# Explosion-proof air conditioner for electrical cabinets

**Who needs it, and why**
- Operators of oil, gas and chemical sites, whose outdoor control cabinets overheat in gas areas.
- It hangs on the right-hand side wall of a cabinet and cools the air inside without exchanging it with outside air.

**Volume and maker**
- 400 a year.
- Maker: a sheet-metal and refrigeration shop. It can't heat-treat, and panels too big for its tumbler are deburred by hand.

**Performance**
- At least 4500 W of cooling with dry air at 35 °C inside and outside.
- Runs from -5 to 45 °C outside, in rain.
- Refrigerant R22, which these sites stock and service.

**Safety**
- Zone 1 and 2, gas group IIB, class T4, to IEC 60079.
- No single control fault may disable the pressure and temperature cut-outs.
- No opening may pass a 12 mm finger.

**Size and mass**
- At most 900 mm wide, 1450 mm high and 450 mm out from the cabinet wall, everything included.
- At most 80 kg, to suit existing cabinets.

**What it must fit**
- Cabinet wall: steel sheet up to 3 mm, cut to our template. The cabinet must stay IP54.
- Fixing: M8 bolts from inside the cabinet. One fitter does this, so the unit must hang by itself first.
- Supply: 220 V, 50 Hz, from the cabinet's isolator, on a 16 A circuit with up to 6 kA of fault current.
- Condensate: G1/2 female connection underneath.
- Lifting: two M8 eye bolts to DIN 580.

**Use and service**
- Display and keys face the aisle at the cabinet's front, which is to the left of someone facing the unit.
- The air filter is washed from the unit's front, with fan and hot parts still guarded.

**Design reasoning**

**1. What the brief comes to**

I size for 5000 W, to have margin over 4500 W. With about 2200 W of input, the outside air must carry 7.2 kW. At 2300 m³/h (0.64 m³/s) it warms by 7200 / (0.64 × 1.13 × 1006) = 10 K.

The other load cases are 26 bar in the refrigerant circuit, an explosion test, taken as 10 bar, wherever switches arc, and one lift by two eye bolts.

**2. Contain the arcs, not the whole machine**

A flameproof casing would be simple to argue, but 10 bar on a front of 0.57 × 1.3 m is 740 kN. So each ignition source gets its own protection:
- Breaker, contactor and relays sit in a small flameproof box.
- Fan motors are bought encapsulated, and the compressor's pins are potted.
- Sensor circuits are intrinsically safe, behind barriers.

The casing can then be thin sheet, which the mass target needs.

**3. Two air loops, back to back**

Compressor, ambient fan and condenser stacked in front reach 1271 mm. A cold section on top would add a 302 mm fan plate and a 406 mm coil, about 1980 mm in all, against 1450 allowed. I put the cold compartment behind instead, 138 mm deep, above a floor at 440 mm. The casing becomes 570 × 1300 × 385 mm.

Cabinet air enters high at the rear, runs down between partition and evaporator, and returns through the evaporator and 174 slots. Ambient air enters the lower grille and leaves forward through the condenser.

**4. Control box on the left side**

Inside the casing, a box 292 mm high over its feet would push the height to 1592 mm. On the left side it costs only width, and its display faces the aisle.

- The body is A356 aluminium; iron with the same walls would weigh 2.7 times as much. Walls grow from 7 mm at the plate to 11 mm at the floor.
- The round cover has a 23 mm spigot with 0.1 mm of diametral gap, 0.19 at the worst tolerances. Less the lead-ins, 22 mm of spigot and 6.6 mm of face give a 28.6 mm flame path, where 25 is asked.
- At 10 bar each of eight M8 bolts takes 1 MPa × π/4 × 230² / 8 = 5.2 kN, of the 10 kN it is tightened to.
- A round mounting plate, 208 mm across, passes the 214 mm neck with the switchgear already wired.

**5. One fin block for both coils**

The condenser has four rows and the evaporator three, all from one block of 240 fins. The condenser gets 8 × 240 × 2 × 39.6 cm² = 15.2 m² of fin, the evaporator 11.4 m². Expanded copper tubes, 8.28 × 0.285 mm, see 2.6 × 8.0 / (2 × 0.285) = 36 MPa, a sixth of soft copper's strength. A capillary of 2 mm bore meters the liquid and has no moving parts.

**6. Fans that can't strike sparks**

Wheels and inlet rings are aluminium 5052. IEC 60079-0 asks for a gap of 1/100 of the wheel. I allow 1.5 mm for play, run-out and sag:
- Ambient, 310 mm: 5 - 1.5 = 3.5 mm, against 3.1.
- Cabinet, 250 mm: 4 - 1.5 = 2.5 mm, against 2.5. This isn't shown, as the 1.5 mm is a guess: it must be worked out, or the inlet ring made narrower, though a wider gap leaks more air.

The ambient fan sits in a tray 25 mm deep, so that air from the whole filter can reach its mouth.

**7. A shaking compressor and hot pipes**

The compressor stands on rubber, so its discharge and suction pipes are long loops. Their natural frequencies must miss its 47.5 Hz, which the first unit has to confirm.

T4 allows 135 °C. A thermostat in a lagged copper well opens at 115 °C, with the pipe estimated at 121 °C or less. It lies in series with the 26 bar switch, and their returning current holds a trip relay that feeds the contactor's coil. An open switch or a broken core therefore stops the compressor whatever the controller does.

**8. Water out, air in**

The stainless pan falls 1.2° to its outlet. The hose's loop holds 110 - 13 = 97 mm of water, against 19 mm of fan pressure. Tight grommets, foam linings and caulked seams part the loops elsewhere.

**9. Hanging and lifting**

Two hooks carry the unit on the wall until eight M8 bolts are in. The hooks' inner edges stand 11 mm from the rear panel, which leaves 5 mm behind the uncompressed 6 mm gasket for a 3 mm wall.

A beam under the roof leads the eye bolts' pull to the sides. With 1000 N at each, jerk included, it sees 1000 × 28.8 / 292 mm³ = 99 MPa at its holes, where DC01 yields from 140. The lifting threads are blind, to keep rain out.

**10. Supply**

The motors take 6.7 + 0.8 + 2.9 = 10.4 A. A 16 A, 6 kA breaker protects 2.5 mm² wiring; the fans' 1 mm² lies behind a 6.3 A fuse.

**Making, at 400 a year**
- Casing: DC01, 0.8 to 2.5 mm, laser-cut and bent, which needs no dedicated dies. The rear panel and both covers have 824 slots between them, so they are turret-punched.
- Large outer edges are broken 0.2 mm with abrasive brushes.
- Box body and cover: sand-cast, with draft, fillets and cored rooms. The foundry heat-treats them; we machine the joints and threads.
- Fins are stamped with collars that set their pitch. Pipes are bent from soft copper.
- Wheels: spun shrouds, laser-cut discs and rolled blades, located by tabs, welded and balanced.
- Bought: compressor, fan motors, switchgear, glands, conduits, solder fittings, drier, filter and finger guards.

**Assembly**
1. Braze the compressor's pipes, pot its pins and mount it on the base.
2. Weld, coat and line the case; fit pan and coils.
3. Lower the case over the base and braze the closing joints, at three places, through the open front.
4. Fit switches; test for leaks, evacuate and charge; then fit the lagging.
5. Wire the switchgear on the bench, put it through the neck and hang the box.
6. Draw in the compressor's and sensors' cables and pack their glands; fit drain hose, rear panel and supply.
7. Fit both fans and pack their glands; fit guard plates, filter and covers; test earthing and insulation.

**Check against the brief**
- Volume: not costed; the fins' stamping die makes 14 × 240 × 400 = 1.3 million a year.
- Size: met, 791 × 1300 × 392 mm of 900 × 1450 × 450, over keys, screw heads and rivets and with the gasket squeezed. A larger control box would have 900 - 791 = 109 mm of width to grow into.
- Mass, 80 kg: **missed**. I estimate 93 kg. An aluminium casing must be worked out to save the 13 kg and whatever the changes below add; it may cost stiffness in hanging and lifting.
- Cooling, 4500 W: to be tested; calculated 5150 W.
- -5 to 45 °C: to be tested. At 45 °C I calculate 24.1 bar, and a filter that blocks a quarter of the air would trip the 26 bar switch, so its washing interval must be worked out. Cold starts must show whether the low pressure switch, once in the chain, trips too early.
- Rain and IP54: to be tested; the front slots are open.
- R22: met, but this bars sale where R22 is banned.
- IEC 60079: flame paths of cover (28.6 mm, where 25 is asked) and keys (14.5, where 12.5 is) met on paper; box, barriers, fans and potted compressor need type tests, with all hot surfaces measured against T4. The cabinet fan's gap is still to be shown. The box's walls see 120 MPa at 10 bar, and yield at 165. The standard tests at 1.5 times the measured explosion pressure; if that passes 13 bar, they must be thicker.
- Control faults: **missed**. The hard-wired chain of high pressure switch and thermostat doesn't depend on the controller, but a single welded contact, in the trip relay or the contactor, would defeat it. The low pressure switch acts only through the controller. A second trip relay must drop a second contactor in series with the first, and the low pressure switch must join the chain; the rail is full, so the box may grow. A short between the chain's cores would still bridge its switches, so one core of each pair must have an earthed screen; shorts at the terminals must still be worked through.
- 12 mm finger: met with the covers on, where the widest gap is 8 mm.
- Wall, M8 bolts, hanging: they fit walls up to 3 mm, but existing cabinets must not carry the unit until its mass is down. Nothing yet shows that the hooks and their welds bear 93 kg; this must be calculated first.
- Supply: 10.4 A of 16 A, and a 6 kA breaker; met by rating.
- G1/2 drain: met by a female socket in the base pan, open underneath.
- M8 eye bolts: they fit, with about 10 mm of thread engaged. The lift is to be tested, as the pull passes from the beam to the sides through the roof's 1.2 mm bends. Before that, the beam's ends must be bolted to the sides themselves, which also suits an aluminium casing; the beam must stay steel, as welded aluminium could yield at its 99 MPa.
- Display and keys toward the aisle: met.
- Filter from the front: **missed** in part. Four cover screws and four filter screws come out; guard and guard plates stay on. But the plates' corners are cut away behind the four cover lugs, and these openings, about 27 × 30 mm, pass a finger. The upper right one lies close to the hot gas pipe. A closing plate must fill each corner behind its lug, the lower two right down to the base pan.

A trade-off I accept: a fan motor is changed together with its gland's compound. One I don't: the spare cable that lets each fan come out hangs in long loops with few clips. More clips, opened for service, must keep these loops off wheels, hot pipes and edges.

**Not yet fit to lift or hang**

The model that follows still has the single contactor with its incomplete cut-out chain, open guard corners, short lifting beam, loose fan cables and steel casing. Release waits for all five, and for the sums still open above: the first four can hurt someone, and existing cabinets are made for 80 kg.

design.py (build123d, millimetres) builds the pieces and their assembly, and ends with product, the parts list, where each made piece names the folder of its shop programs. Part 1 of 6:

FILE: design.py
"""Explosion-proof side-mount cabinet air conditioner: 5000 W of cooling, 220 V 50 Hz, Ex db ib mb IIB T4.

The cabinet wall lies behind y = 0. Cabinet air runs down a cold compartment at the rear; ambient air enters the
lower grille and leaves through the condenser at the top. All switchgear is in a flameproof box on the left side.
"""

from collections import namedtuple
from functools import cache
from math import acos, atan2, cos, degrees, hypot, radians, sin, sqrt, tan

from build123d import *


UP = (Align.CENTER, Align.CENTER, Align.MIN)
DOWN = (Align.CENTER, Align.CENTER, Align.MAX)
LEFT, RIGHT, FRONT, REAR, BELOW, ABOVE = (-1, 0, 0), (1, 0, 0), (0, -1, 0), (0, 1, 0), (0, 0, -1), (0, 0, 1)
BOTH = (-1, 1)

# ---------------------------------------------------------------- Sizes: casing
WIDTH, HEIGHT, DEPTH = 570, 1300, 385
SHEET = 1.2
HALF = WIDTH / 2
INNER = HALF - SHEET
CASE_DEPTH = 345  # from the cabinet wall to the seam of the front covers
PANEL_PLAY = 0.6  # a side, for 0.16 of powder and the scatter of the folds, where rear panel and base pan go into the welded case
PANEL_HALF = INNER - PANEL_PLAY
FLANGE = 24
FLANGE_HALF = HALF - 5  # half length of what spans the case between the sides' flanges
EDGE = 14  # from a panel's edge to its screws
REAR_SCREW_Z = [EDGE + 250 * k for k in range(6)]
BASE_SCREW_Y = (-176, -304)
CROSS_SCREW_X = (-120, 120)  # rear panel to base pan and cold floor
BASE_T = 2
BRUSHED = 0.2  # cut edges of sheet and tube that a hand can meet are broken so far before coating
M5_CLEAR, M5_CLINCH, M8_CLEAR, RIVET_HOLE, RIVET_NUT_HOLE, RIVET_NUT_CLEAR = 6, 6.4, 9, 3.2, 11, 11.3

FACE_WIDTH = 435  # the flat of the covers, between the bevels
BEVEL_DEPTH = 17
BEVEL = degrees(atan2(BEVEL_DEPTH, HALF - FACE_WIDTH / 2))
COVER_T, COVER_PLAY, SEAM = 1, 0.3, 1
COVER_DEPTH = DEPTH - CASE_DEPTH - SEAM
COVER_LIP = 38
SPLIT_Z = 846
COVER_SCREW_Z = (41, 812, 1275)
COVER_SCREW_IN = 12  # along the bevel, from the corner
LUG_HEIGHT, LUG_LAP, LUG_TONGUE = 24, 22, 22
COVER_PIN_X, COVER_PIN_IN, PIN_NOTCH = (-170, 170), 20, 12
LEDGE, LEDGE_Z = (370, 30), SPLIT_Z - 5  # the shelf's ledge takes the upper cover's pins
NOTCH_Z, NOTCH_HEIGHT, NOTCH_DEPTH = 344, 20, 17

GRILLE_WIDTH = 410
SLOT_LENGTH, SLOT_HEIGHT, SLOT_PITCH, SLOT_ROW_PITCH = 38, 6, 43, 10.2
UPPER_GRILLE_Z, UPPER_ROWS = 1074, 37
LOWER_GRILLE_Z, LOWER_ROWS = 493, 28
EX_PLATE, EX_PLATE_AT, EX_RIVETS = (158, 98, 1), (40, 244), (142, 82)
LABEL, LABEL_AT = (108, 60, 0.2), (-149, 319)
FILTER, FILTER_RIM, FILTER_WALL, FILTER_SCREWS = (434, 318, 18), 14, 2, (320, 304)
FILTER_MESH = 6  # it lies at the back of its frame: 12 behind the slots, so that their jets spread, and 44 before the fan's mouth
FILTER_POST, FILTER_POST_D = 45, 7.1  # self-clinching standoffs M4

PARTITION_Y, PARTITION_T = -138, 0.8
FLOOR_Z, FLOOR_T, LAP = 440, 1, 20  # floor of the cold compartment, and the spot-welded laps
FOAM, OUTLET_GAP, SEAL_FOAM = 6, 12, 16  # the outlet seal is squeezed into the gap behind the evaporator
GASKET_WIDTH = 25  # it reaches the casing's edge, and so seals the seams round the rear panel as well
GASKET_BAR_Z = (EDGE + GASKET_WIDTH, FLOOR_Z - 40, HEIGHT - GASKET_WIDTH / 2)
FLOOR_LINING = (2 * INNER + 0.6, -PARTITION_Y - 1, FOAM)  # it presses on the four walls, and so closes the seams of the cold floor
MOUNT_X, MOUNT_Z = 245, (80, 350, 930, 1240)  # M8 bolts from inside the cabinet
Tapped = namedtuple("Tapped", "d pitch depth drilled")
LIFT_X, LIFT_Y, LIFT_BOSS, LIFT_THREAD = 255, -200, (18, 22), Tapped(8, 1.25, 14, 17)  # eye bolts M8 to DIN 580 engage 10 of their 13
OUTLET_SLOT, OUTLET_PITCH, OUTLET_COUNT, OUTLET_Z = (62, 8), (66, 12), (6, 29), 697  # a sill of 30 keeps condensate from the lowest row
HATCH, FAN_PLATE, HATCH_SCREWS = (352, 262), (392, 302, 1), (372, 282)  # the cabinet fan comes out through the cabinet
SUPPLY_AT = (-200, 250)  # x and z of the supply gland in the rear panel
CABLE_PASS, LEAD_PASS = (-60, 905), (257, 620)  # x and z of the grommets for the cabinet fan and the coil's sensor
AIR_SENSOR_AT, AIR_PROBE, AIR_THREAD, AIR_HEXAGON = (-146, 935), (6, 50), (8, 12), (13, 5)  # its lead stays on the ambient side
EARTH_AT, EARTH_BAR, BAR_STUDS, BAR_PITCH, BAR_WAYS = (-190, -200), (12, 130, 8), 110, 22, 4
SIDE_EARTH_Y, PANEL_EARTH_X, PANEL_EARTH_Z = -100, -190, 60  # studs on the case, the rear panel and the lower cover
UPPER_EARTH_X, UPPER_EARTH_Z = (-190, -150), 1284  # studs on the top and the upper cover
STUD_FOOT, TOOTHED_WASHER = 1, (10, 5.3, 0.6)
BONDING_AT, M6_WASHER, M6_LOCK_WASHER = (-50, 325), (12, 6.4, 1.6), (9.9, 6.1, 1.6)  # y and z of the outer earth terminal to IEC 60079-0
CHANNEL, CHANNEL_T, BASE_RAIL_X = (36, 20), 1.5, (-26, 202)  # stiffeners under the top and beside the compressor
HANGER_X, HANGER_Z, HANGER, HANGER_T = 250, 995, (100, 30), 2.5  # each hooks into a slot in the cabinet wall
HANGER_NECK, HANGER_THROAT, HANGER_REACH, HANGER_HOOK, HANGER_LEAD = 40, 11, 24, 14, 4
GASKET_STOP = (22, RIVET_NUT_CLEAR, 2.5)  # with the head of its rivet nut it holds the gasket at 4
LINING_WIDTH, LINING_Y, LINING_Z, LINING_HALF = 90, -71, (FLOOR_Z + FOAM, HEIGHT - FLANGE), 282
BAFFLE_GAP = 0.6

# ---------------------------------------------------------------- Sizes: refrigerant circuit
# By calculation, at 35 C on both sides: 122 kg/h between 6.3 and 18.9 bar give 5150 W net in dry air, and 5800 W at 26 C wet bulb, for 2200 W in all.
# At 45 C outside the high side reaches 24.1 bar and 103 C; it stays under the switch's 26 bar until a dirty filter has taken a quarter of the air.
TUBE_D, PIPE_WALL, SUCTION_D = 9.52, 0.7, 12.7
COIL_D, COIL_WALL, EXPANDED_D, EXPANDED_WALL = 7.94, 0.3, 8.28, 0.285  # the tube as it is laced, and after the expander; 26 bar bring it to 36 MPa
TUBE_PITCH, ROW_PITCH, TUBES = 25.4, 22, 8
CIRCUIT = TUBES * TUBE_PITCH  # each coil is two circuits, one above the other
FIN_T, FIN_PITCH, FINS, FIN_BORE = 0.15, 1.75, 240, 8.2
FIN_HALF = FINS * FIN_PITCH / 2
END_PLATE_T = 1.5
HAIRPIN_START, HAIRPIN_END, RETURN_LEG = -FIN_HALF - 4, FIN_HALF + 12, 10
SOCKET, SOCKET_PLAY, FITTING_WALL = 7, 0.1, 0.8
FITTING_REACH, SUCTION_REACH = 12, 16  # from a fitting's centre to the bottom of its sockets
HEADER_X = 250
PIPE_BEND, SUCTION_BEND = 20, 26

Coil = namedtuple("Coil", "rows z")  # the rows' y from inlet to outlet, and the underside
CONDENSER = Coil(tuple(-CASE_DEPTH + ROW_PITCH * (k + 0.5) for k in range(4)), 865)
EVAPORATOR = Coil(tuple(-SHEET - OUTLET_GAP - ROW_PITCH * (k + 0.5) for k in range(3)), 480)
CONDENSER_SCREW_Z, SHELF_SCREW_Z = (900, 1070, 1240), 836
EVAPORATOR_SCREW_X, EVAPORATOR_FOOT, EVAPORATOR_FEET = 224, 44, (30, 203, 376)  # air and pipes pass between the feet of its end plates
# Three joints are brazed in the casing, through the opening between fan panel and shelf, each 70 or more from a wall.
HOT_JOINT, FEED_X, SUCTION_X = (205, -305, 705), 150, 210
HOT_JOG, FEED_Y, TAIL_Y, RISER_JOG = (810, 765), -106, -118, (640, 690)
FEED_Z = EVAPORATOR.z + 1.5 * CIRCUIT - TUBE_PITCH / 4  # midway between the evaporator's two inlets
FEEDER_D, FEEDER_WALL, FEEDER_BEND, FEEDER_REACH, FEEDER_SPACING = 4, 0.6, 12, 32, 6
DISTRIBUTOR_D, DISTRIBUTOR_LENGTH, NOZZLE_D = 14, 14, 4  # its length lies between the bottoms of its sockets
SUCTION_Y, SUCTION_Z = -224, 755
DRIER_D, DRIER_LENGTH, DRIER_Z = 22, 100, 720
CAPILLARY_D, CAPILLARY_WALL, CAPILLARY_R, CAPILLARY_TURNS, CAPILLARY_PITCH = 3.2, 0.6, 20, 4, 4  # 750 long
CAPILLARY_Z, CAPILLARY_LOW = 690, 656
P_CLIP_D, P_CLIP_WIDTH, P_CLIP_REACH, P_CLIP_TAB, CLIP_SPACER = 14, 12, 13, 1.6, (10, 5.3, 4)
RISER_CLIP_Z, RISER_SPACER = 610, (*CLIP_SPACER[:2], 8)  # with this clip the hot gas line rings at 31, 69 and 110 Hz; the compressor runs at 47.5
LAGGING_D, LAGGING_TAPE, LAGGING_Y, LAGGING_Z = 24, 3, PARTITION_Y - 3, 146  # where it ends at the grommets, and where its two lengths meet
Grommet = namedtuple("Grommet", "hole bore outside flange at", defaults=[()])  # each is tight on what it carries, so that the two air loops stay apart
GROMMETS = {"Feed": Grommet(14, 9, 18, 2, [(FEED_X, FEED_Z)]), "Suction": Grommet(18, 12, 23, 2, [(SUCTION_X, SUCTION_Z)]),
            "Cable": Grommet(12, 8, 16, 2, [CABLE_PASS]), "Lead": Grommet(6, 4, 9, 1.5, [LEAD_PASS])}
SWITCH_Z, SWITCH_END, VALVE_Z, VALVE_FLATS = 250, 68, 170, 12
FLARE_D, FLARE_PITCH, FLARE_Z, FLARE_BORE, FLARE_NUT_Z = 11.11, 1.27, (22, 31, 33), 4.8, 23  # 1/4 inch flare to SAE J513: thread 7/16-20 UNF, and its cone
COIL_SENSOR_Z, PROBE_D, PROBE_LENGTH = 640, 5, 25
PROBE_X = (TUBE_D + PROBE_D) / 2
# Thermostat and thermistor are bedded in wells that are brazed along the discharge pipe and lagged. They follow 99% of its rise,
# so that the thermostat opens with the pipe at 121 C at most, under the 135 C of class T4.
WELL_D, WELL_WALL, WELL_LENGTH, WELL_Z = 6, 0.4, 30, 335
WELL_X = (TUBE_D + WELL_D) / 2
HOT_LAGGING_D, HOT_LAGGING_Z, WELL_LAGGING, HOT_TIE_Z = 22, 305, (34, 46), 316

COMPRESSOR_AT, COMPRESSOR_D, COMPRESSOR_HEIGHT = (110, -140), 132, 290
ROTARY_COMPRESSOR = "hermetic rotary compressor R22 with motor, accumulator and overload protector, 220 V 1400 W, 2850 rpm, 5300 W cooling"
FOOT_CIRCLE, FOOT_T, MOUNT_HEIGHT, MOUNT_TOP = 176, 3, 18, 27
SLEEVE_D, SLEEVE_WALL = 12, 1
COMPRESSOR_Z = BASE_T + MOUNT_HEIGHT
ACCUMULATOR_X, ACCUMULATOR_D = 105, 70
DISCHARGE_PORT, SUCTION_PORT = 318, 298  # bottoms of the sockets, above the feet
PIPE_TOP, DISCHARGE_LOOP, SUCTION_LOOP = 395, (190, -240, 160), (HEADER_X, -40, 35)
CUP_X, CUP_D, CUP_WALL, CUP_HEIGHT = -32, 40, 2, 32
PIN_D, PIN_CIRCLE, PIN_HEIGHT, EARTH_PIN_Y = 3.2, 13.5, 12, -13
COVER_STUD, COVER_STUD_AT = (5, 22), (10, 6)  # the resin keys into the M5 thread of the terminal cover's stud; its nut would trap air, and comes off
SHELL_T, ACCUMULATOR_T, STANDPIPE_D, STANDPIPE_WALL = 3, 1.5, 16, 1.5
PUMP_BORE, PISTON_D, PUMP_HEIGHT, PUMP_Z, PUMP_PLAY = 60, 48, 26, 36, 0.04  # it sweeps 26.5 cm3 a turn
THROW, SUCTION_INLET_Z = (PUMP_BORE - PISTON_D) / 2, PUMP_Z + PUMP_HEIGHT / 2
VANE, VANE_ANGLE, DISCHARGE_ANGLE, DISCHARGE_D = (28, 4.5), -25, -41, 9  # gas enters just after the vane, and leaves just before it
VANE_TIP, VANE_NOTCH, VANE_SPRING, SPRING_BORE = PISTON_D / 2 - THROW - PUMP_PLAY, 4, (10, 8.4, 20.5), 10.5  # the spring is 25 long when free
SPRING_SEAT = VANE_TIP + VANE[0] - VANE_NOTCH
REED, REED_LIFT, MUFFLER, MUFFLER_T = (22, 12, 0.3), 2.5, (92, 44, 15), 1.2
CRANK_D, CRANK_Z, OIL_WAY, BEARING_D, BEARING_T, HUB_D, HUB_TOP = 22, (12, 226), 8, 96, 10, 34, 122
CORE_Z, STACK, ROTOR_D, AIR_GAP, STATOR_SLOTS, COIL_HEAD = 130, 90, 64, 0.5, 24, (108, 70, 26)

PAN, PAN_Y, PAN_Z, PAN_T, PAN_FALL = (548, 122, 24), -65, 454, 0.8, 1.2  # depth and underside at its middle; it falls to the left, in degrees
WEDGE, WEDGE_X, WEDGE_Y = (440, 16), 20, (-25, -105)
DRAIN_AT, STUB_D, STUB_WALL, STUB_LENGTH, STUB_SUNK = (-255, -105), 14, 1, 45, 0.2
DRAIN_GROMMET = Grommet(20, 13.5, 25, 2)
HOSE_D, HOSE_BORE, HOSE_Z, HOSE_BAND = 18, 13, 432, (7, 0.6)
TRAP_Z, TRAP, TRAP_SHIFT, HOSE_BEND = 150, 110, 20, 50  # the loop holds 97 of water, against 19 from the cabinet fan
PORT, PORT_THREAD, PORT_PITCH = (26.4, 34), 20.955, 1.814  # G1/2 to ISO 228, for the drain line
BARB_HEXAGON, BARB_THREAD, BARB_ROOT, BARB_D, BARB_LENGTH, BARBS, BARB_BORE = (26, 8), 13, 13.5, 14.3, 28, 5, 10

# ---------------------------------------------------------------- Sizes: fans
# By calculation the ambient fan moves 2300 m3/h against 305 Pa with 1.6 N m, and the cabinet fan 940 m3/h against 190 Pa with 0.4 N m.
# The gap round an inlet ring stays over 1/100 of the wheel (IEC 60079-0), with 1.5 taken by the play of the screws, run-out and sag.
Fan = namedtuple("Fan", "d eye gap width motor can strap arm panel z")
AMBIENT = Fan(d=310, eye=215, gap=5, width=80, motor=110, can=70, strap=3, arm=180, panel=2, z=495)
CABINET = Fan(d=250, eye=173, gap=4, width=52, motor=92, can=42, strap=2, arm=127, panel=FAN_PLATE[2], z=1095)
AMBIENT_MOTOR = "encapsulated Ex mb external-rotor fan motor, d 110, 220 V 620 W, 2600 rpm, ball bearings, thermal cut-out"
CABINET_MOTOR = "encapsulated Ex mb external-rotor fan motor, d 92, 220 V 170 W, 2500 rpm, ball bearings, thermal cut-out"
FAN_PANEL_HEIGHT, FAN_PANEL_SCREWS = 350, (-160, 0, 160)
RECESS, RECESS_HALF = 25, 256  # the fan panel is a tray, in which the air from the whole filter gathers to the fan's mouth
FAN_PANEL_Y = RECESS - CASE_DEPTH
SHIELD_T, SHIELD_GAP, SHIELD_STEP, SHIELD_FOLD = 0.8, 0.5, 30, 12  # two plates close the casing's front above and below the fan panel
UPPER_SHIELD, LOWER_SHIELD, SHIELD_PASS = 156, 294, (-120, 60)  # their heights; x and z of the grommet for the lower cover's bond
BOND_GROMMET = Grommet(12, 3.7, 16, 2)  # its hole passes the bond's ring lug, and its bore grips the wire
RING_T, RING_DEPTH, RING_BELL, RING_FLANGE = 1, 25, 14, 18
GUARD_WIRE, GUARD_PITCH, GUARD_HUB, GUARD_EYE = 1.6, 9.5, 40, (11, 5.5, 2.5)  # gaps under 8, 20 or more from the wheel, to ISO 13857
SHROUD_T, SHROUD_BEND, SHROUD_LIP = 1.5, 8, 14
BLADE_Z, BLADE_T, BLADES, BLADE_IN, BLADE_OUT = 35, 2, 7, 20, 24  # blade angles to the tangent
TAB_SLOT, TAB_SHARE = BLADE_T + 0.3, 2 / 3
DISC_T, ROTOR_FLANGE_T, STATOR_LENGTH, MOTOR_GAP, MOTOR_SHAFT, MOTOR_CIRCLE = 2, 5, 22, 1, 12, 58
CAGE_T, CAN_FLOOR, FAN_AIR_GAP, FAN_COIL_HEAD, FAN_SLOTS, FAN_BEARING = 11, 5, 0.4, 10, 16, (28, 8)  # inside the motors; bearings 6001
FAN_WASHER, OUTLET_D, OUTLET_REACH = (8.8, 5.1, 1.6), 13, 10
STRAP_WIDTH, STRAP_CLEAR, STRAP_FOOT, STRAP_SCREWS, STRAP_EDGE = 70, 18, 28, 44, 10
ARM_WIDTH, ARM_CLIP = 30, 36  # a bracket's arm holds the cable behind the wheel in two clips, the first so far from the motor

# ---------------------------------------------------------------- Sizes: control box (x along the side, y up, z outward)
BOX_Y, BOX_Z = -202, 502
M8_WASHER, LARGE_M8_WASHER, LARGE_M5_WASHER, LOCK_WASHER = (16, 8.4, 1.6), (24, 8.4, 2), (15, 5.3, 1), (12.7, 8.1, 2)
RAIL, RAIL_WALL, RAIL_R, RAIL_SPACING = (340, 40, 10), 1.5, 2, 252
RAIL_SLEEVE, SLEEVE_HOLE = (14, M8_CLEAR, RAIL[2] - RAIL_WALL), 14.5
BOX_OUT = RAIL[2] + LARGE_M8_WASHER[2]  # washers lift the rails clear of the lower cover
BODY, BODY_WALL, BODY_FLOOR = (288, 236), 7, 12  # under the plate
ROOM_TAPER, ROOM_FILLET = 3.5, 8  # the walls thicken to 11 at the floor, where the test at 10 bar brings them to 120 MPa; A356-T6 yields at 165
PLATE, PLATE_Z, PLATE_SKIRT, PLATE_T, SKIRT_T = (316, 284), 124, 28, 7, 5
PAD, PAD_T, PAD_SPACING, FOOT_BOLTS = (70, 50), 10, (266, 242), (256, 260)
GUSSET_T, GUSSET_HEIGHT, GUSSET_IN = 7, 34, 9.5
NECK_D, NECK_BORE, NECK_Z = 244, 214, 162
NECK_LAND, NECK_RELIEF, NECK_ROOT = 25, 226, 218  # the bore is machined this deep, and cored wider below
BOLT_CIRCLE, BOSS_D, BOLT_PAD, BOLT_PAD_D = 270, 22, 1.5, 18
BOSS_CORE, BOSS_CORE_IN, BOSS_CORE_R = (13, 26), 3, 5  # the bosses under the jacking screws are cored out from inside
RIB_T, RIBS_AT = 4, (-76, -42, 0, 42, 76)
DRAFT, POCKET_DRAFT, CAST_FILLET, CAST_ROUND, LEAD_IN, EDGE_BREAK = 1.2, 2, 3, 1.5, 0.5, 0.4
LEAN, POCKET_LEAN = tan(radians(DRAFT)), tan(radians(POCKET_DRAFT))
CROWN_D, CROWN_BORE, CROWN_Z, CROWN_WALL, RIM_T = 222, 198, 39, 13, 18
SPIGOT, FLAME_GAP = 23, 0.1  # with 7 of joint face, a flame path of 29, where IEC 60079-1 asks 25 for gas group IIB
COVER_THREAD, BLIND_M5 = Tapped(8, 1.25, 19, 23), Tapped(5, 0.8, 10.5, 13)
O_RING, GROOVE_WIDTH, GROOVE_DEPTH = (230, 3.5), 5.2, 2.7
WINDOW, WINDOW_Y, WINDOW_SCREWS = (96, 36), 3, (132, 52)
GLASS, CUSHION_T, FRAME, BOSS_Z = (116, 56, 10), 1.2, (146, 63, 2), 18
GLASS_Z = BOSS_Z + 1  # the frame squeezes the cushion to 1
GLASS_POCKET, WINDOW_R, GLASS_R = (GLASS[0] + 2, GLASS[1] + 2), 6, 5.5  # cement fills the room round the glass
WINDOW_BOSS, KEY_BOSS = (148, 70), (20, 40)
NAMEPLATE, NAMEPLATE_Y = (98, 52, 0.5), 52
KEYPAD, KEYPAD_AT = (38, 40, 0.5), (30, -40)
KEYS, KEY_D, KEY_HEAD, KEY_TRAVEL = ((35, -34), (35, -50)), 5, 9, 1.5
SPRING_POCKET, SPRING_Z, KEY_CHAMFER = 8, CROWN_Z - 3.5, 0.3
TACT, TACT_BUTTON, TACT_HEIGHT, TACT_TRAVEL = (6, 6, 3.6), (3.5, 3), 5, 0.3
KEY_Z = CROWN_Z + KEYPAD[2] + KEY_TRAVEL  # underside of a key's head
LEGEND_Y, LEGEND_WIDTH, LEGEND_R, LEGEND_HEIGHT = -76, 110, 105, 1.5  # the raised field for the cast warning
DISPLAY_BOARD, DISPLAY_BOARD_Y, DISPLAY, STANDOFF, BOARD_T = (146, 96), -12, (98, 38, 14), 15, 1.6
DISPLAY_Z = BOSS_Z - FRAME[2] - STANDOFF  # component side of the display board
KEY_PLAY, KEY_HEAD_T, KEY_GROOVE, CLIP_T = 0.08, 2.5, (4, 0.75), 0.7  # the groove takes an E-clip to DIN 6799
KEY_SEAL, SEAL_GROOVE, SEAL_GROOVE_Z = (3.3, 1), (3.4, 1.3), 34  # a pressed key keeps a flame path of 14.5 under its O-ring, where 12.5 is asked
KEY_CAP, KEY_CUSHION, OVERTRAVEL = (7, 4.7, 7), 2.5, 0.6  # the cap's soft end takes up 0.4 of scatter in the stack either way
KEY_LENGTH = KEY_Z - DISPLAY_Z - TACT_HEIGHT - KEY_TRAVEL + TACT_TRAVEL + OVERTRAVEL - KEY_CUSHION
KEY_WIRE, KEY_SPRING_D, KEY_COILS, KEY_SPRING_FREE = 0.6, 7, 3, 9  # 5 N at rest, against 1.5 N of friction in the O-ring
CHASSIS_D, CHASSIS_T, CHASSIS_Z = 208, 1.5, 24
PLATE_SCREWS = ((-80, 47), (80, 47), (-76, -56), (76, -56))  # the mounting plate fits one way only
DIN_Y, DIN_LENGTH, DIN_SCREWS = -28, 166, 150
Device = namedtuple("Device", "width height depth nose shoulder poles clamps", defaults=[(0,)])  # from the rail's face; x of each pole, z of each clamp
CONTACTOR, BREAKER = Device(45, 85, 97, 51, 68, (-11, 0, 11), (-5, 5)), Device(35.6, 85, 68, 45, 44, (-8.9, 8.9))
TERMINAL, END_STOP = Device(5.2, 47.7, 42, 33.4, 31.5, (0,)), Device(8, 44, 30, 30, 24, ())
DIN_FOOT, MOUTH_DEPTH, MOUTH_HEIGHT, COIL_POLES, COIL_Z = 5.5, 8, 6, (-16, 16), 65
TERMINALS = ("compressor S", "compressor PE", "cabinet PE", "cabinet L", "cabinet Z", "cabinet N", "ambient N", "ambient L", "ambient Z", "ambient PE", "supply PE")
BRIDGE_PIN, BRIDGE_BACK, BRIDGE_GRIP = (2.4, 3, 14), (4, 5), 0.05  # a plug-in bridge joins the two N terminals
TERMINAL_ROW = -24  # contactor to its left, breaker beyond its right end
Can = namedtuple("Can", "at d height")
CAPACITORS = {"Compressor": Can((-48, 58), 50, 92), "Cabinet": Can((-2, 56), 30, 57), "Ambient": Can((38, 56), 40, 70)}
CAPACITOR_WASHER, TAG, TAG_PITCH, CAN_RIM = (15, 8.4, 0.8), (6.3, 0.8, 11), (16, 7), 2
PILLARS, PILLAR_LENGTH = ((-84, 29), (-10, 26), (84, 29), (-22, 86), (22, 86)), 115
PILLAR_FLATS, PILLAR_THREAD = 8, Tapped(4, 0.7, 8, 11)
BOX_EARTH_AT, LUG_T, CONTROL_BOARD_D, CONTROL_BOARD_Y, BOARD_HOLE = (0, 20), 0.8, 192, 20, 4.3
BOARD_ROW, MAINS_PINS, FAN_PINS, COIL_PINS, EARTH_PINS = 25.5, (-70, -62.5), (-32.5, -25), (0, 5), (14, 19)  # y and x of the control board's terminals
SENSOR_PLUG_AT = (76, 44)  # intrinsically safe, and so 50 from all other terminals
LINK_AT, DISPLAY_LINK_AT = (18, 76), (-40, -36)  # the middles of the plugs that join the two boards
BACK_GLANDS, BACK_THREAD = ((95, -70), (95, 70)), 20  # supply and sensors, straight into the casing
BOND_AT, BACK_PASS = (95, -35), 38  # the screw that bonds the box to the casing, and the openings behind the box
BOX_GASKET, BOX_GASKET_OPENING = (72, 210, 16), (42, 180)  # squeezed to 12 round those openings
PACKING, GLAND_SEAL, SEAL_Z = (22, 11), (15, 12), 5  # outside and length of the rubber rings, as the glands squeeze them on their cables
ENTRY_COMPOUND_Z, PACKING_Z = -8, 16  # a motor's cores are parted in compound, and run on straight into the box
BARRIER_FLATS, BARRIER_THREAD, BARRIER_NUT = 30, 15, (36, 18)  # the cap nuts of the back glands stand clear inside the casing
COMPOUND, COMPOUND_Z, BARRIER_BORE = (16, 22), 2, 12.5  # epoxy putty round the parted cores

ENTRY_THREAD, ENTRY_PITCH, ENTRY_Z, ENTRY_BOSS, ENTRY_BOSS_D = 25, 72, 37, 7, 42
ENTRY_DEPTH, ENTRY_ROOT, GLAND_PITCH = ENTRY_BOSS + BODY_WALL + 4, ENTRY_BOSS + 2, 1.5
GLAND_LENGTH, UNION_LENGTH, UNION_AF, FERRULE_D, FERRULE_GRIP, CABLE_WAY, NIPPLE = 45, 66, 39, 31, 20, 17, 14
CONDUIT_D, CONDUIT_LOW_Z, CONDUIT_SHIFT = 28, 98, -25
CONDUIT_TOP_Z = BOX_Z - BODY[1] / 2 - ENTRY_BOSS - GLAND_LENGTH - UNION_LENGTH
CONDUIT_DROP, CONDUIT_BOW, CONDUIT_KNEE, CONDUIT_BENDS = 22, 65, 53, (60, 50, 35)

# ---------------------------------------------------------------- Sizes: wiring
Multicore = namedtuple("Multicore", "kind d bundle")  # across the sheath, and across the cores without it
SUPPLY_CABLE, COMPRESSOR_CABLE = Multicore("3x2.5 rubber cable", 10, 7.8), Multicore("4x2.5 silicone cable", 10, 9)
FAN_CABLE, SENSOR_CABLE = Multicore("4x1 rubber cable", 8, 6.4), Multicore("6x0.25 light blue cable", 7, 4.4)
SENSOR_LEAD = Multicore("2x0.25 light blue silicone cable", 4, 2.5)
PUTTY_GRIP = 6  # from the inner face of a gland's compound
CABLE_STUD = (5, 12, 12)  # each clip and saddle stands on a weld stud
SADDLE, SADDLE_GAP, SADDLE_SLOT, SLOT_X = (23, 12, 4), 1.5, (2.5, 6), 8  # a tie passes its slot and the gap under its tongue
WALL_CLIP_Z = (250, 500, 750)  # up the left side, above the conduits
SPARE_Y, SPARE_CLIP = -164, (-200, 790)  # the cabinet fan's spare cable lies in an S on side and partition, within reach from the front
BOND_Y, BOND_SADDLE_Z = -263, (390, 270, 150)  # the box's earth wire runs down between the fans' cables
SUPPLY_CLIP, ISOLATOR_AT, WIRE_D = (-215, 432), (215, 80, 1130), 3.7  # where the supply's flying lead is drawn to; across a single wire of 2.5 mm2
CLIP_ROW, CLIP_X, CABLE_EXIT = 450, (-140, -30), (-4, -8)  # the compressor's cable follows the partition, and leaves its resin away from the hot gas line
MULTICORE_SADDLE, AIR_SADDLE_Z, LEAD_SADDLES = (-160, 625), (810, 720), ((70, 670), (180, 670))  # the sensors' leads run apart from the motors' cables
LINK_D, LINK_CLIP = 5, (7.5, 9, 10, 4.3)  # outside, width, reach and hole of the clip under a screw of the display board
TERMINAL_MOUTHS, PILLAR_TIE_Z = (7.5, 5), (110, 85, 110)  # above the control board, in its wide and its narrow blocks; ties on the three lower pillars
LUG_BARREL, LUG_AXIS = (7.3, 17.8), 2.5  # a ring lug's barrel from its screw, and above its face
BUSH_SHANK, BUSH_FLANGE = (CABLE_WAY + 0.2, 10), (23, 2)
TIE_Z, TIE_BAND = (590, 450, 310), (3.6, 1)  # three leads are tied to the suction line, clear of the fan
JUNCTION, JUNCTION_AT, JUNCTION_WALL, JUNCTION_STUDS, JUNCTION_EAR = (150, 80, 32), (-30, 780), 3, 170, 16
LID_SCREWS, LID_BOSS, LID_THREAD = (138, 68), 10, Tapped(4, 0.7, 8, 10)
MULTICORE_GLAND_X, JUNCTION_GLAND, GLAND_FLATS, JUNCTION_LEVEL = -52, 16, (19, 11), 15  # all glands are underneath, level with the terminals' mouths
WAY_SCREWS, WAY_POST, WAY_EAR, WAY_THREAD = 106, (8, 8), (10, 3), Tapped(4, 0.7, 5.5, 6)  # the block's two ears are screwed to posts
WAY_PITCH, WAY_BLOCK, WAY_BLOCK_AT, WAY_MOUTH = 8, (18, 17), (12, -2), (4, 6)  # height and depth of the terminal block; across and into a mouth
WAY_POSTS = [(WAY_BLOCK_AT[0] + s * WAY_SCREWS / 2, WAY_BLOCK_AT[1]) for s in (-1, 1)]
LEADS = {  # each lead has a gland of its own, and above it two ways of the terminal block; ways of one net are bridged
    "air": ("AIR_FIELD", "GND"), "discharge": ("GND", "DISCHARGE_FIELD"), "evaporator": ("GND", "EVAPORATOR_LINK"),
    "low pressure": ("EVAPORATOR_LINK", "EVAPORATOR_FIELD"), "thermostat": ("CHAIN_BACK_FIELD", "CHAIN_LINK"), "high pressure": ("CHAIN_LINK", "CHAIN_OUT_FIELD")}
WAYS = [net for nets in LEADS.values() for net in nets]


# ---------------------------------------------------------------- Frames and seats
def seat(point, way):
    """A place whose z axis points along way."""
    return Location(Plane(origin=point, z_dir=way))


def frame(origin, x_dir, z_dir):
    return Location(Plane(origin, x_dir, z_dir))


def corners(size):
    return [(i * size[0] / 2, j * size[1] / 2) for j in BOTH for i in BOTH]


def circle_of(diameter, count, start=0):
    return [Rot(0, 0, start + 360 * k / count) * Pos(diameter / 2, 0) for k in range(count)]


def within(place, seats):
    """Seats of the product, in the coordinates of the piece that stands at place."""
    return [place.inverse() * at for at in seats]


def behind(seats, stack):
    """The seats of the nuts on the far side of a stack."""
    return [at * Pos(0, 0, -stack) * FLIP for at in seats]


def on_bevel(side, z):
    corner = Vector(side * HALF, BEVEL_DEPTH - DEPTH, z)
    along = Vector(-side * cos(radians(BEVEL)), -sin(radians(BEVEL)))
    return seat(corner + along * COVER_SCREW_IN, (side * sin(radians(BEVEL)), -cos(radians(BEVEL)), 0))


def under_pan(x):
    return PAN_Z + x * tan(radians(PAN_FALL))


def disc_z(fan):
    """A fan's z runs with the air, from the panel that carries its inlet ring."""
    return BLADE_Z + fan.width


def motor_z(fan):
    return disc_z(fan) + DISC_T + ROTOR_FLANGE_T + MOTOR_GAP + STATOR_LENGTH


def motor_outlet(fan):
    return seat((0, -fan.motor / 2 - OUTLET_REACH, -STATOR_LENGTH / 2), FRONT)


def mouth_d(fan):
    return fan.eye - 2 * fan.gap + 2 * RING_BELL


def ring_rivets(fan):
    return circle_of(mouth_d(fan) + RING_FLANGE, 4, 45)


def guard_circle(fan):
    return mouth_d(fan) + 2 * (RING_FLANGE + STRAP_EDGE)


def guard_screws(fan):
    return circle_of(guard_circle(fan), 4)


def rotor_screws(fan):
    return circle_of(fan.motor + 16, 4)


def strap_span(fan):
    return fan.d + 2 * (STRAP_CLEAR + STRAP_FOOT - STRAP_EDGE)


def strap_screws(fan):
    return [Pos(p) for p in corners((strap_span(fan), STRAP_SCREWS))]


def arm_seats(fan):
    """Where the two cable clips stand on a bracket's arm."""
    return [frame((P_CLIP_REACH, -r, motor_z(fan)), LEFT, BELOW) for r in (fan.motor / 2 + ARM_CLIP, fan.arm - STRAP_EDGE)]


def clip_seat(place, across, out):
    """The stud of a clip or saddle; its cable passes over place, along the seat's y."""
    return frame(Vector(place) - Vector(across) * P_CLIP_REACH, across, out)


def on_wall(y, z, across=REAR):
    return clip_seat((-INNER, y, z), across, RIGHT)


def on_partition(x, z, across=BELOW):
    return clip_seat((x, PARTITION_Y, z), across, FRONT)


def way_x(k):
    """Way k of the junction box's terminal block."""
    return WAY_BLOCK_AT[0] + (k - (len(WAYS) - 1) / 2) * WAY_PITCH


def shield_screws(height):
    return [Pos(s * (HALF - EDGE), y) for y in (EDGE, height - SHIELD_STEP - EDGE) for s in BOTH]


FLIP = Rot(180, 0, 0)
LEFT_SIDE = frame((-HALF, 0, 0), REAR, RIGHT)
RIGHT_SIDE = frame((HALF, 0, 0), FRONT, LEFT)
TOP = frame((0, 0, HEIGHT), RIGHT, BELOW)
REAR_PANEL = frame((0, 0, 0), RIGHT, FRONT)
PARTITION = frame((0, PARTITION_Y, FLOOR_Z), LEFT, REAR)
PARTITION_LINING = PARTITION * Pos(0, sum(LINING_Z) / 2 - FLOOR_Z, PARTITION_T)
LEFT_LINING, RIGHT_LINING = (side * Pos(-s * LINING_Y, sum(LINING_Z) / 2, SHEET) for s, side in zip(BOTH, (LEFT_SIDE, RIGHT_SIDE)))
COLD_FLOOR = frame((0, 0, FLOOR_Z), RIGHT, BELOW)
FAN_PANEL = frame((0, FAN_PANEL_Y, AMBIENT.z), RIGHT, FRONT)
STIFFENERS = [FAN_PANEL * Pos(s * strap_span(AMBIENT) / 2, 0, AMBIENT.panel) * Rot(0, 0, 90) for s in BOTH]
LOWER_SHIELD_AT, UPPER_SHIELD_AT = (frame((0, -CASE_DEPTH, AMBIENT.z + s * (FAN_PANEL_HEIGHT / 2 + SHIELD_GAP)), (s, 0, 0), FRONT) for s in BOTH)
SHELF = frame((0, -CASE_DEPTH - SHEET, CONDENSER.z), LEFT, REAR)
LOWER_COVER = Pos(0, -DEPTH, 0)
UPPER_COVER = Pos(0, -DEPTH, SPLIT_Z + SEAM / 2)
FACE = frame((0, -DEPTH, 0), RIGHT, FRONT)
FILTER_AT = FAN_PANEL * Pos(0, 0, FILTER_POST)
AMBIENT_FAN = frame((0, FAN_PANEL_Y, AMBIENT.z), LEFT, REAR)
CABINET_FAN = frame((0, 0, CABINET.z), RIGHT, FRONT)
COMPRESSOR = Pos(*COMPRESSOR_AT, COMPRESSOR_Z)
PUMP = COMPRESSOR * Rot(0, 0, VANE_ANGLE)
DRAIN_PAN = Pos(0, PAN_Y, PAN_Z) * Rot(0, -PAN_FALL, 0)
DRAIN_STUB = Pos(*DRAIN_AT, under_pan(DRAIN_AT[0]) + PAN_T - STUB_SUNK)
DRAIN_PORT = Pos(DRAIN_AT[0], DRAIN_AT[1] - TRAP_SHIFT)
JUNCTION_BOX = frame((JUNCTION_AT[0], PARTITION_Y, JUNCTION_AT[1]), RIGHT, FRONT)
BOX = frame((-HALF - BOX_OUT, BOX_Y, BOX_Z), FRONT, LEFT)
BOX_COVER = BOX * Pos(0, 0, NECK_Z)
CHASSIS = BOX * Pos(0, 0, CHASSIS_Z + CHASSIS_T)  # the face that carries the switchgear

SIDE_SCREWS = [seat((s * HALF, -EDGE, z), (s, 0, 0)) for s in BOTH for z in REAR_SCREW_Z]
BASE_SCREWS = [seat((s * HALF, y, EDGE), (s, 0, 0)) for s in BOTH for y in BASE_SCREW_Y]
SILL_SCREWS = [seat((x, 0, EDGE), REAR) for x in CROSS_SCREW_X]
FLOOR_SCREWS = [seat((x, 0, FLOOR_Z - 11), REAR) for x in CROSS_SCREW_X]
COVER_SCREWS = [on_bevel(s, z) for z in COVER_SCREW_Z for s in BOTH]
FAN_PANEL_SEATS, SHELF_SEATS, CONDENSER_SEATS = (
    [seat((s * (HALF - EDGE), -CASE_DEPTH, z), FRONT) for z in heights for s in BOTH]
    for heights in ([AMBIENT.z + z for z in FAN_PANEL_SCREWS], [SHELF_SCREW_Z], CONDENSER_SCREW_Z))
CLIP_SEAT = frame((HEADER_X - P_CLIP_REACH, -CASE_DEPTH, SHELF_SCREW_Z), RIGHT, REAR)
RISER_SEAT = frame((HOT_JOINT[0] - P_CLIP_REACH, FAN_PANEL_Y, RISER_CLIP_Z), RIGHT, REAR)
SHIELD_SEATS = [UPPER_SHIELD_AT * at for at in shield_screws(UPPER_SHIELD)] + [LOWER_SHIELD_AT * at for at in shield_screws(LOWER_SHIELD)[::-1]]
SHIELD_GROMMET = seat((SHIELD_PASS[0], -CASE_DEPTH, SHIELD_PASS[1]), REAR)
FRONT_SEATS = FAN_PANEL_SEATS + SHELF_SEATS + CONDENSER_SEATS + SHIELD_SEATS
EVAPORATOR_SCREWS = [seat((s * EVAPORATOR_SCREW_X, PARTITION_Y, EVAPORATOR.z + z), FRONT) for z in EVAPORATOR_FEET for s in BOTH]
HATCH_SEATS = [seat((k * HATCH_SCREWS[0] / 2, 0, CABINET.z + s * HATCH_SCREWS[1] / 2), REAR) for s in BOTH for k in (-1, 0, 1)]
MOUNT_NUTS = [seat((s * MOUNT_X, 0, z), REAR) for z in MOUNT_Z for s in BOTH]
LIFT_SEATS = [Pos(s * LIFT_X, LIFT_Y, HEIGHT) for s in BOTH]
BAR_FIXINGS = [(0, s * BAR_STUDS / 2) for s in BOTH]
BAR_TERMINALS = [(0, (k - (BAR_WAYS - 1) / 2) * BAR_PITCH) for k in range(BAR_WAYS)]
COVER_PINS = [seat((x, COVER_PIN_IN - DEPTH, SPLIT_Z + SEAM / 2 + COVER_T), BELOW) for x in COVER_PIN_X]
PLATE_RIVETS = [FACE * Pos(EX_PLATE_AT) * Pos(x, y, EX_PLATE[2]) for x, y in corners(EX_RIVETS)]
GROMMET_SEATS = {name: [seat((x, PARTITION_Y, z), FRONT) for x, z in size.at] for name, size in GROMMETS.items()}
BOX_FEET = [BOX * Pos(p) for p in corners(FOOT_BOLTS)]
ENTRIES = [frame((k * ENTRY_PITCH, -BODY[1] / 2 - ENTRY_BOSS, ENTRY_Z), RIGHT, FRONT) for k in (-1, 0, 1)]
WALL_ENTRIES = [frame((-HALF, BOX_Y - k * ENTRY_PITCH + CONDUIT_SHIFT, CONDUIT_LOW_Z), ABOVE, LEFT) for k in (-1, 0, 1)]
COVER_BOLTS, JACKING_SCREWS = circle_of(BOLT_CIRCLE, 8, 22.5), circle_of(BOLT_CIRCLE, 4, 45)
FRAME_SCREWS = [(x, y + WINDOW_Y) for x, y in corners(WINDOW_SCREWS)]
RAIL_HOLES = [(s * FOOT_BOLTS[0] / 2, (FOOT_BOLTS[1] - RAIL_SPACING) / 2) for s in BOTH]
RAIL_SCREWS = [(s * DIN_SCREWS / 2, DIN_Y) for s in BOTH]
CAPACITOR_STUDS = [can.at for can in CAPACITORS.values()]
HOT_TEE = frame(HOT_JOINT, ABOVE, LEFT)
CHARGING_TEE, SWITCH_TEE = (frame((HEADER_X, SUCTION_Y, z), ABOVE, FRONT) for z in (VALVE_Z, SWITCH_Z))
FEED_ELBOW, SUCTION_ELBOW = frame((FEED_X, CONDENSER.rows[-1], FEED_Z), FRONT, ABOVE), frame((SUCTION_X, SUCTION_Y, SUCTION_Z), FRONT, ABOVE)
DISTRIBUTOR = frame((HEADER_X, EVAPORATOR.rows[0] - FEEDER_REACH - DISTRIBUTOR_LENGTH, FEED_Z), ABOVE, REAR)

FEEDER_SOCKETS = [Pos(0, 0, DISTRIBUTOR_LENGTH) * at for at in circle_of(FEEDER_SPACING, 2, 180)]
AIR_SENSOR = seat((AIR_SENSOR_AT[0], PARTITION_Y, AIR_SENSOR_AT[1]), FRONT)
WELLS = [Pos(*DISCHARGE_LOOP[:2], WELL_Z) * at for at in circle_of(2 * WELL_X, 2, 90)]
ENTRY_COMPOUNDS = [BOX * at * Pos(0, 0, ENTRY_COMPOUND_Z) for at in ENTRIES]
UNION_Y = [at.position.Y for at in WALL_ENTRIES]
CABLE_CLIPS = [on_wall(UNION_Y[0], WALL_CLIP_Z[0]), *[on_partition(x, CLIP_ROW) for x in CLIP_X], on_partition(*SUPPLY_CLIP, RIGHT)]
FAN_CLIPS = [on_wall(UNION_Y[2], WALL_CLIP_Z[0]), *[on_wall(UNION_Y[1], z, FRONT) for z in WALL_CLIP_Z], on_wall(SPARE_Y, WALL_CLIP_Z[-1]), on_partition(*SPARE_CLIP, LEFT)]
SADDLES = [*[on_wall(BOND_Y, z) for z in BOND_SADDLE_Z], on_partition(*MULTICORE_SADDLE, ABOVE),
           *[on_partition(AIR_SENSOR_AT[0], z, RIGHT) for z in AIR_SADDLE_Z], *[on_partition(*p, ABOVE) for p in LEAD_SADDLES]]
JUNCTION_GLANDS = [seat((x, -JUNCTION[1] / 2, JUNCTION_LEVEL), FRONT) for x in (MULTICORE_GLAND_X, *[way_x(2 * k + 0.5) for k in range(len(LEADS))])]


# ---------------------------------------------------------------- Features that many pieces share
def flange(length, leg, t):
    """A square bend of inner radius t along x with its leg up z; leg is a height, or the leg's outline."""
    if not isinstance(leg, list):
        leg = [(-length / 2, 2 * t), (length / 2, 2 * t), (length / 2, leg), (-length / 2, leg)]
    with BuildPart() as bent:
        with BuildSketch(Plane.YZ):
            with Locations((2 * t, 2 * t)):
                Circle(2 * t)
                Circle(t, mode=Mode.SUBTRACT)
            Rectangle(2 * t, 2 * t, align=Align.MIN, mode=Mode.INTERSECT)
            with Locations((2 * t, 0)):
                Rectangle(t, t, align=Align.MIN)
        extrude(amount=length / 2, both=True)
        with BuildSketch(Plane.XZ):
            Polygon(*leg, align=None)
        extrude(amount=t, dir=REAR)
    return bent.part


def folded(outline, t, flanges, edge_break=0):
    """A web on z = 0 with relieved flanges (from, to, leg) that rise from its edges, taken counter-clockwise."""
    with BuildPart() as panel:
        with BuildSketch():
            Polygon(*outline, align=None)
        extrude(amount=t, dir=ABOVE)
        for start, end, leg in flanges:
            run = Vector(end) - Vector(start)
            with Locations(frame(Vector(start) + run / 2, run, ABOVE)):
                Box(run.length + 2 * t, 6 * t, 2 * t, mode=Mode.SUBTRACT)
                add(flange(run.length, leg, t))
        if edge_break:
            chamfer(cut_outline(panel.part), edge_break)
    return panel.part


def cut_outline(panel):
    """The cut edges round both sides of a panel, followed from its web through the bends."""
    faces = panel.faces()
    skin, cut = list(faces.sort_by(SortBy.AREA)[-2:]), []
    for face in skin:
        for edge in face.outer_wire().edges():
            beyond = next(other for other in faces if other != face and edge in other.edges())
            if beyond.normal_at(edge @ 0.5).get_angle(face.normal_at(edge @ 0.5)) > 1:
                cut.append(edge)
            elif beyond not in skin:
                skin.append(beyond)
    return cut


def punched(size, t, edge_break):
    """An oblong opening in a sheet that lies on z = 0, with its edge broken on that side."""
    with BuildPart() as opening:
        Box(*size, 2 * t, align=UP)
        if edge_break:
            with BuildSketch():
                Rectangle(*[side + 2 * edge_break for side in size])
            extrude(amount=edge_break, taper=45)
    return opening.part


def oblong(x0, y0, x1, y1):
    return [(x0, y0), (x1, y0), (x1, y1), (x0, y1)]


def strip(points, t):
    """The section of a sheet that lies left of a line through points, bent at an inner radius of t."""
    points = [Vector(p) for p in points]
    ways = [(b - a).normalized() for a, b in zip(points, points[1:])]
    lefts = [Vector(-w.Y, w.X) for w in (ways[0], *ways, ways[-1])]
    others = [p + (a + b) * (t / (1 + a.dot(b))) for p, a, b in zip(points, lefts, lefts[1:])]
    with BuildSketch() as section:
        Polygon(*points, *others[::-1], align=None)
        for point, other, a, b in zip(points[1:], others[1:], ways, ways[1:]):
            outside, inside = (point, other) if a.cross(b).Z > 0 else (other, point)
            fillet(section.vertices().sort_by_distance(inside)[0], t)
            fillet(section.vertices().sort_by_distance(outside)[0], 2 * t)
    return section.sketch


def turned(profile):
    """A solid of revolution about z, from (radius, z) points."""
    with BuildPart() as piece:
        with BuildSketch(Plane.XZ):
            Polygon(*profile, align=None)
        revolve(axis=Axis.Z)
    return piece.part


def ring(outside, bore, length):
    with BuildPart() as piece:
        with BuildSketch():
            Circle(outside / 2)
            Circle(bore / 2, mode=Mode.SUBTRACT)
        extrude(amount=length)
    return piece.part


def hexagon(flats, z, height):
    """A hexagon with its corners chamfered at both ends."""
    r, c = 0.58 * flats, 0.05 * flats
    with BuildPart() as piece:
        add(turned([(0, z), (0.48 * flats, z), (r, z + c), (r, z + height - c), (0.48 * flats, z + height), (0, z + height)]))
        with BuildSketch(Plane.XY.offset(z)):
            RegularPolygon(flats / 2, 6, major_radius=False)
        extrude(amount=height, mode=Mode.INTERSECT)
    return piece.part


def plate(size, radius, holes=(), hole_d=0, opening=None, edge_break=0):
    """A flat oblong piece with round corners."""
    with BuildPart() as piece:
        with BuildSketch():
            RectangleRounded(size[0], size[1], radius)
            if opening:
                RectangleRounded(*opening, radius, mode=Mode.SUBTRACT)
            if holes:
                with Locations(*holes):
                    Circle(hole_d / 2, mode=Mode.SUBTRACT)
        extrude(amount=size[2])
        if edge_break:
            chamfer(piece.faces().sort_by(Axis.Z)[-1].outer_wire().edges(), edge_break)
    return piece.part


def tube(path, d, wall):
    with BuildPart() as piece:
        with BuildSketch(Plane(origin=path @ 0, z_dir=path % 0)):
            Circle(d / 2)
            Circle(d / 2 - wall, mode=Mode.SUBTRACT)
        sweep(path=path)
    return piece.part


def pipe(points, d, wall, radius):
    """A tube bent through points, with its origin at the first."""
    with BuildLine() as route:
        FilletPolyline(*[Vector(p) - Vector(points[0]) for p in points], radius=radius)
    return tube(route.wire(), d, wall)


# ---------------------------------------------------------------- Casing
@cache
def side_panel(edge_break):
    """The front flange is broken where the cover lugs pass."""
    gap = LUG_HEIGHT / 2 + 3
    runs = [((-CASE_DEPTH, high - gap), (-CASE_DEPTH, low + gap), FLANGE) for low, high in zip(COVER_SCREW_Z, COVER_SCREW_Z[1:])]
    with BuildPart() as panel:
        add(folded(oblong(-CASE_DEPTH, 0, 0, HEIGHT), SHEET, runs, edge_break))
        with Locations(*within(LEFT_SIDE, SIDE_SCREWS + BASE_SCREWS)):
            Cylinder(M5_CLEAR / 2, 10, mode=Mode.SUBTRACT)
        with Locations(*within(LEFT_SIDE, FRONT_SEATS)):
            Cylinder(M5_CLINCH / 2, 10, mode=Mode.SUBTRACT)
    return panel.part


def make_left_side(edge_break=BRUSHED):
    with BuildPart() as panel:
        add(side_panel(edge_break))
        with Locations(*within(LEFT_SIDE, WALL_ENTRIES)):
            Cylinder((ENTRY_THREAD + 0.3) / 2, 10, mode=Mode.SUBTRACT)  # gland holes M25
        with Locations(*within(LEFT_SIDE, BOX_FEET)):
            Cylinder(M8_CLEAR / 2, 3 * BOX_OUT, mode=Mode.SUBTRACT)
        with BuildSketch(Plane(LEFT_SIDE.inverse() * BOX)):  # the box's back glands and earth wire pass here
            with Locations(BACK_GLANDS[1]):
                Circle(BACK_PASS / 2)
            SlotCenterPoint(BOND_AT, BACK_GLANDS[0], BACK_PASS)
        extrude(amount=-2 * BOX_OUT, mode=Mode.SUBTRACT)
    return panel.part


def make_right_side(edge_break=BRUSHED):
    with BuildPart() as panel:
        add(side_panel(edge_break))
        mirror(about=Plane.YZ, mode=Mode.REPLACE)
    return panel.part


def make_top(edge_break=BRUSHED):
    near, far = SHEET, CASE_DEPTH - FLANGE - 6
    baffle = HEIGHT - CONDENSER.z - 2 * CIRCUIT - BAFFLE_GAP  # closes the gap above the condenser
    with BuildPart() as top:
        add(folded(oblong(-INNER, 0, INNER, CASE_DEPTH), SHEET, [
            ((INNER, near), (INNER, far), LAP),
            ((FLANGE_HALF, CASE_DEPTH), (-FLANGE_HALF, CASE_DEPTH), baffle),
            ((-INNER, far), (-INNER, near), LAP)], edge_break))
        with Locations(*within(TOP, LIFT_SEATS)):
            Cylinder(M8_CLEAR / 2, 10, mode=Mode.SUBTRACT)
    return top.part


def make_cover_lug():
    """Spot-welded inside a side panel; its tongue lies behind the cover's bevel"""
    a = radians(BEVEL)
    corner = Vector(SHEET, CASE_DEPTH + BEVEL_DEPTH - DEPTH + (COVER_T - SHEET * sin(a)) / cos(a))
    with BuildPart() as lug:
        extrude(strip([(SHEET, LUG_LAP), corner, corner + Vector(cos(a), -sin(a)) * LUG_TONGUE], SHEET), LUG_HEIGHT / 2, both=True)
        with Locations(*within(Pos(-HALF, -CASE_DEPTH), [on_bevel(-1, 0)])):
            Cylinder(M5_CLINCH / 2, 8, mode=Mode.SUBTRACT)
    return lug.part


def make_base_pan(edge_break=BRUSHED):
    near, far, half = -FLANGE - 6, 12 - CASE_DEPTH, FLANGE_HALF - 12
    with BuildPart() as pan:
        add(folded(oblong(-PANEL_HALF, -CASE_DEPTH, PANEL_HALF, -SHEET), BASE_T, [
            ((-half, -CASE_DEPTH), (half, -CASE_DEPTH), FLANGE),
            ((PANEL_HALF, far), (PANEL_HALF, near), FLANGE),
            ((half, -SHEET), (-half, -SHEET), FLANGE),
            ((-PANEL_HALF, near), (-PANEL_HALF, far), FLANGE)], edge_break))
        with Locations(*BASE_SCREWS, *SILL_SCREWS):
            Cylinder(M5_CLINCH / 2, 10, mode=Mode.SUBTRACT)
        with Locations(DRAIN_PORT):
            Cylinder((PORT[0] + SOCKET_PLAY) / 2, 10, mode=Mode.SUBTRACT)
    return pan.part


def channel(length, t=CHANNEL_T):
    """A stiffener along x, which is spot-welded on by its web."""
    (wide, high), half = CHANNEL, length / 2
    with BuildPart() as piece:
        extrude(Plane.YZ * strip([(-wide / 2, high), (-wide / 2, 0), (wide / 2, 0), (wide / 2, high)], t), half, both=True)
    return piece.part


def make_base_rail():
    """Leads the compressor's weight to the base pan's flanges"""
    return channel(CASE_DEPTH - 6 * BASE_T)


def make_lifting_beam():
    """Leads the pull of the eye bolts to the sides"""
    with BuildPart() as beam:
        add(channel(2 * (FLANGE_HALF + 1)))
        with Locations(*[(s * LIFT_X, 0) for s in BOTH]):
            Hole(M8_CLEAR / 2)
    return beam.part


def make_lifting_boss():
    """Welded under the beam, which it pulls against; its thread is blind, so that no rain gets in"""
    with BuildPart() as boss:
        Cylinder(LIFT_BOSS[0] / 2, LIFT_BOSS[1], align=DOWN)
        add(tapped_hole(LIFT_THREAD), mode=Mode.SUBTRACT)
    return boss.part


def make_fan_stiffener():
    """Behind a foot of the ambient fan's bracket: the fan then rings under 30 and over 60 Hz, and runs at 43"""
    with BuildPart() as stiffener:
        add(channel(FAN_PANEL_HEIGHT - 10, AMBIENT.panel))
        with Locations(*[(s * STRAP_SCREWS / 2, 0) for s in BOTH], *within(STIFFENERS[1], [RISER_SEAT])):
            Hole(M5_CLEAR / 2)
    return stiffener.part
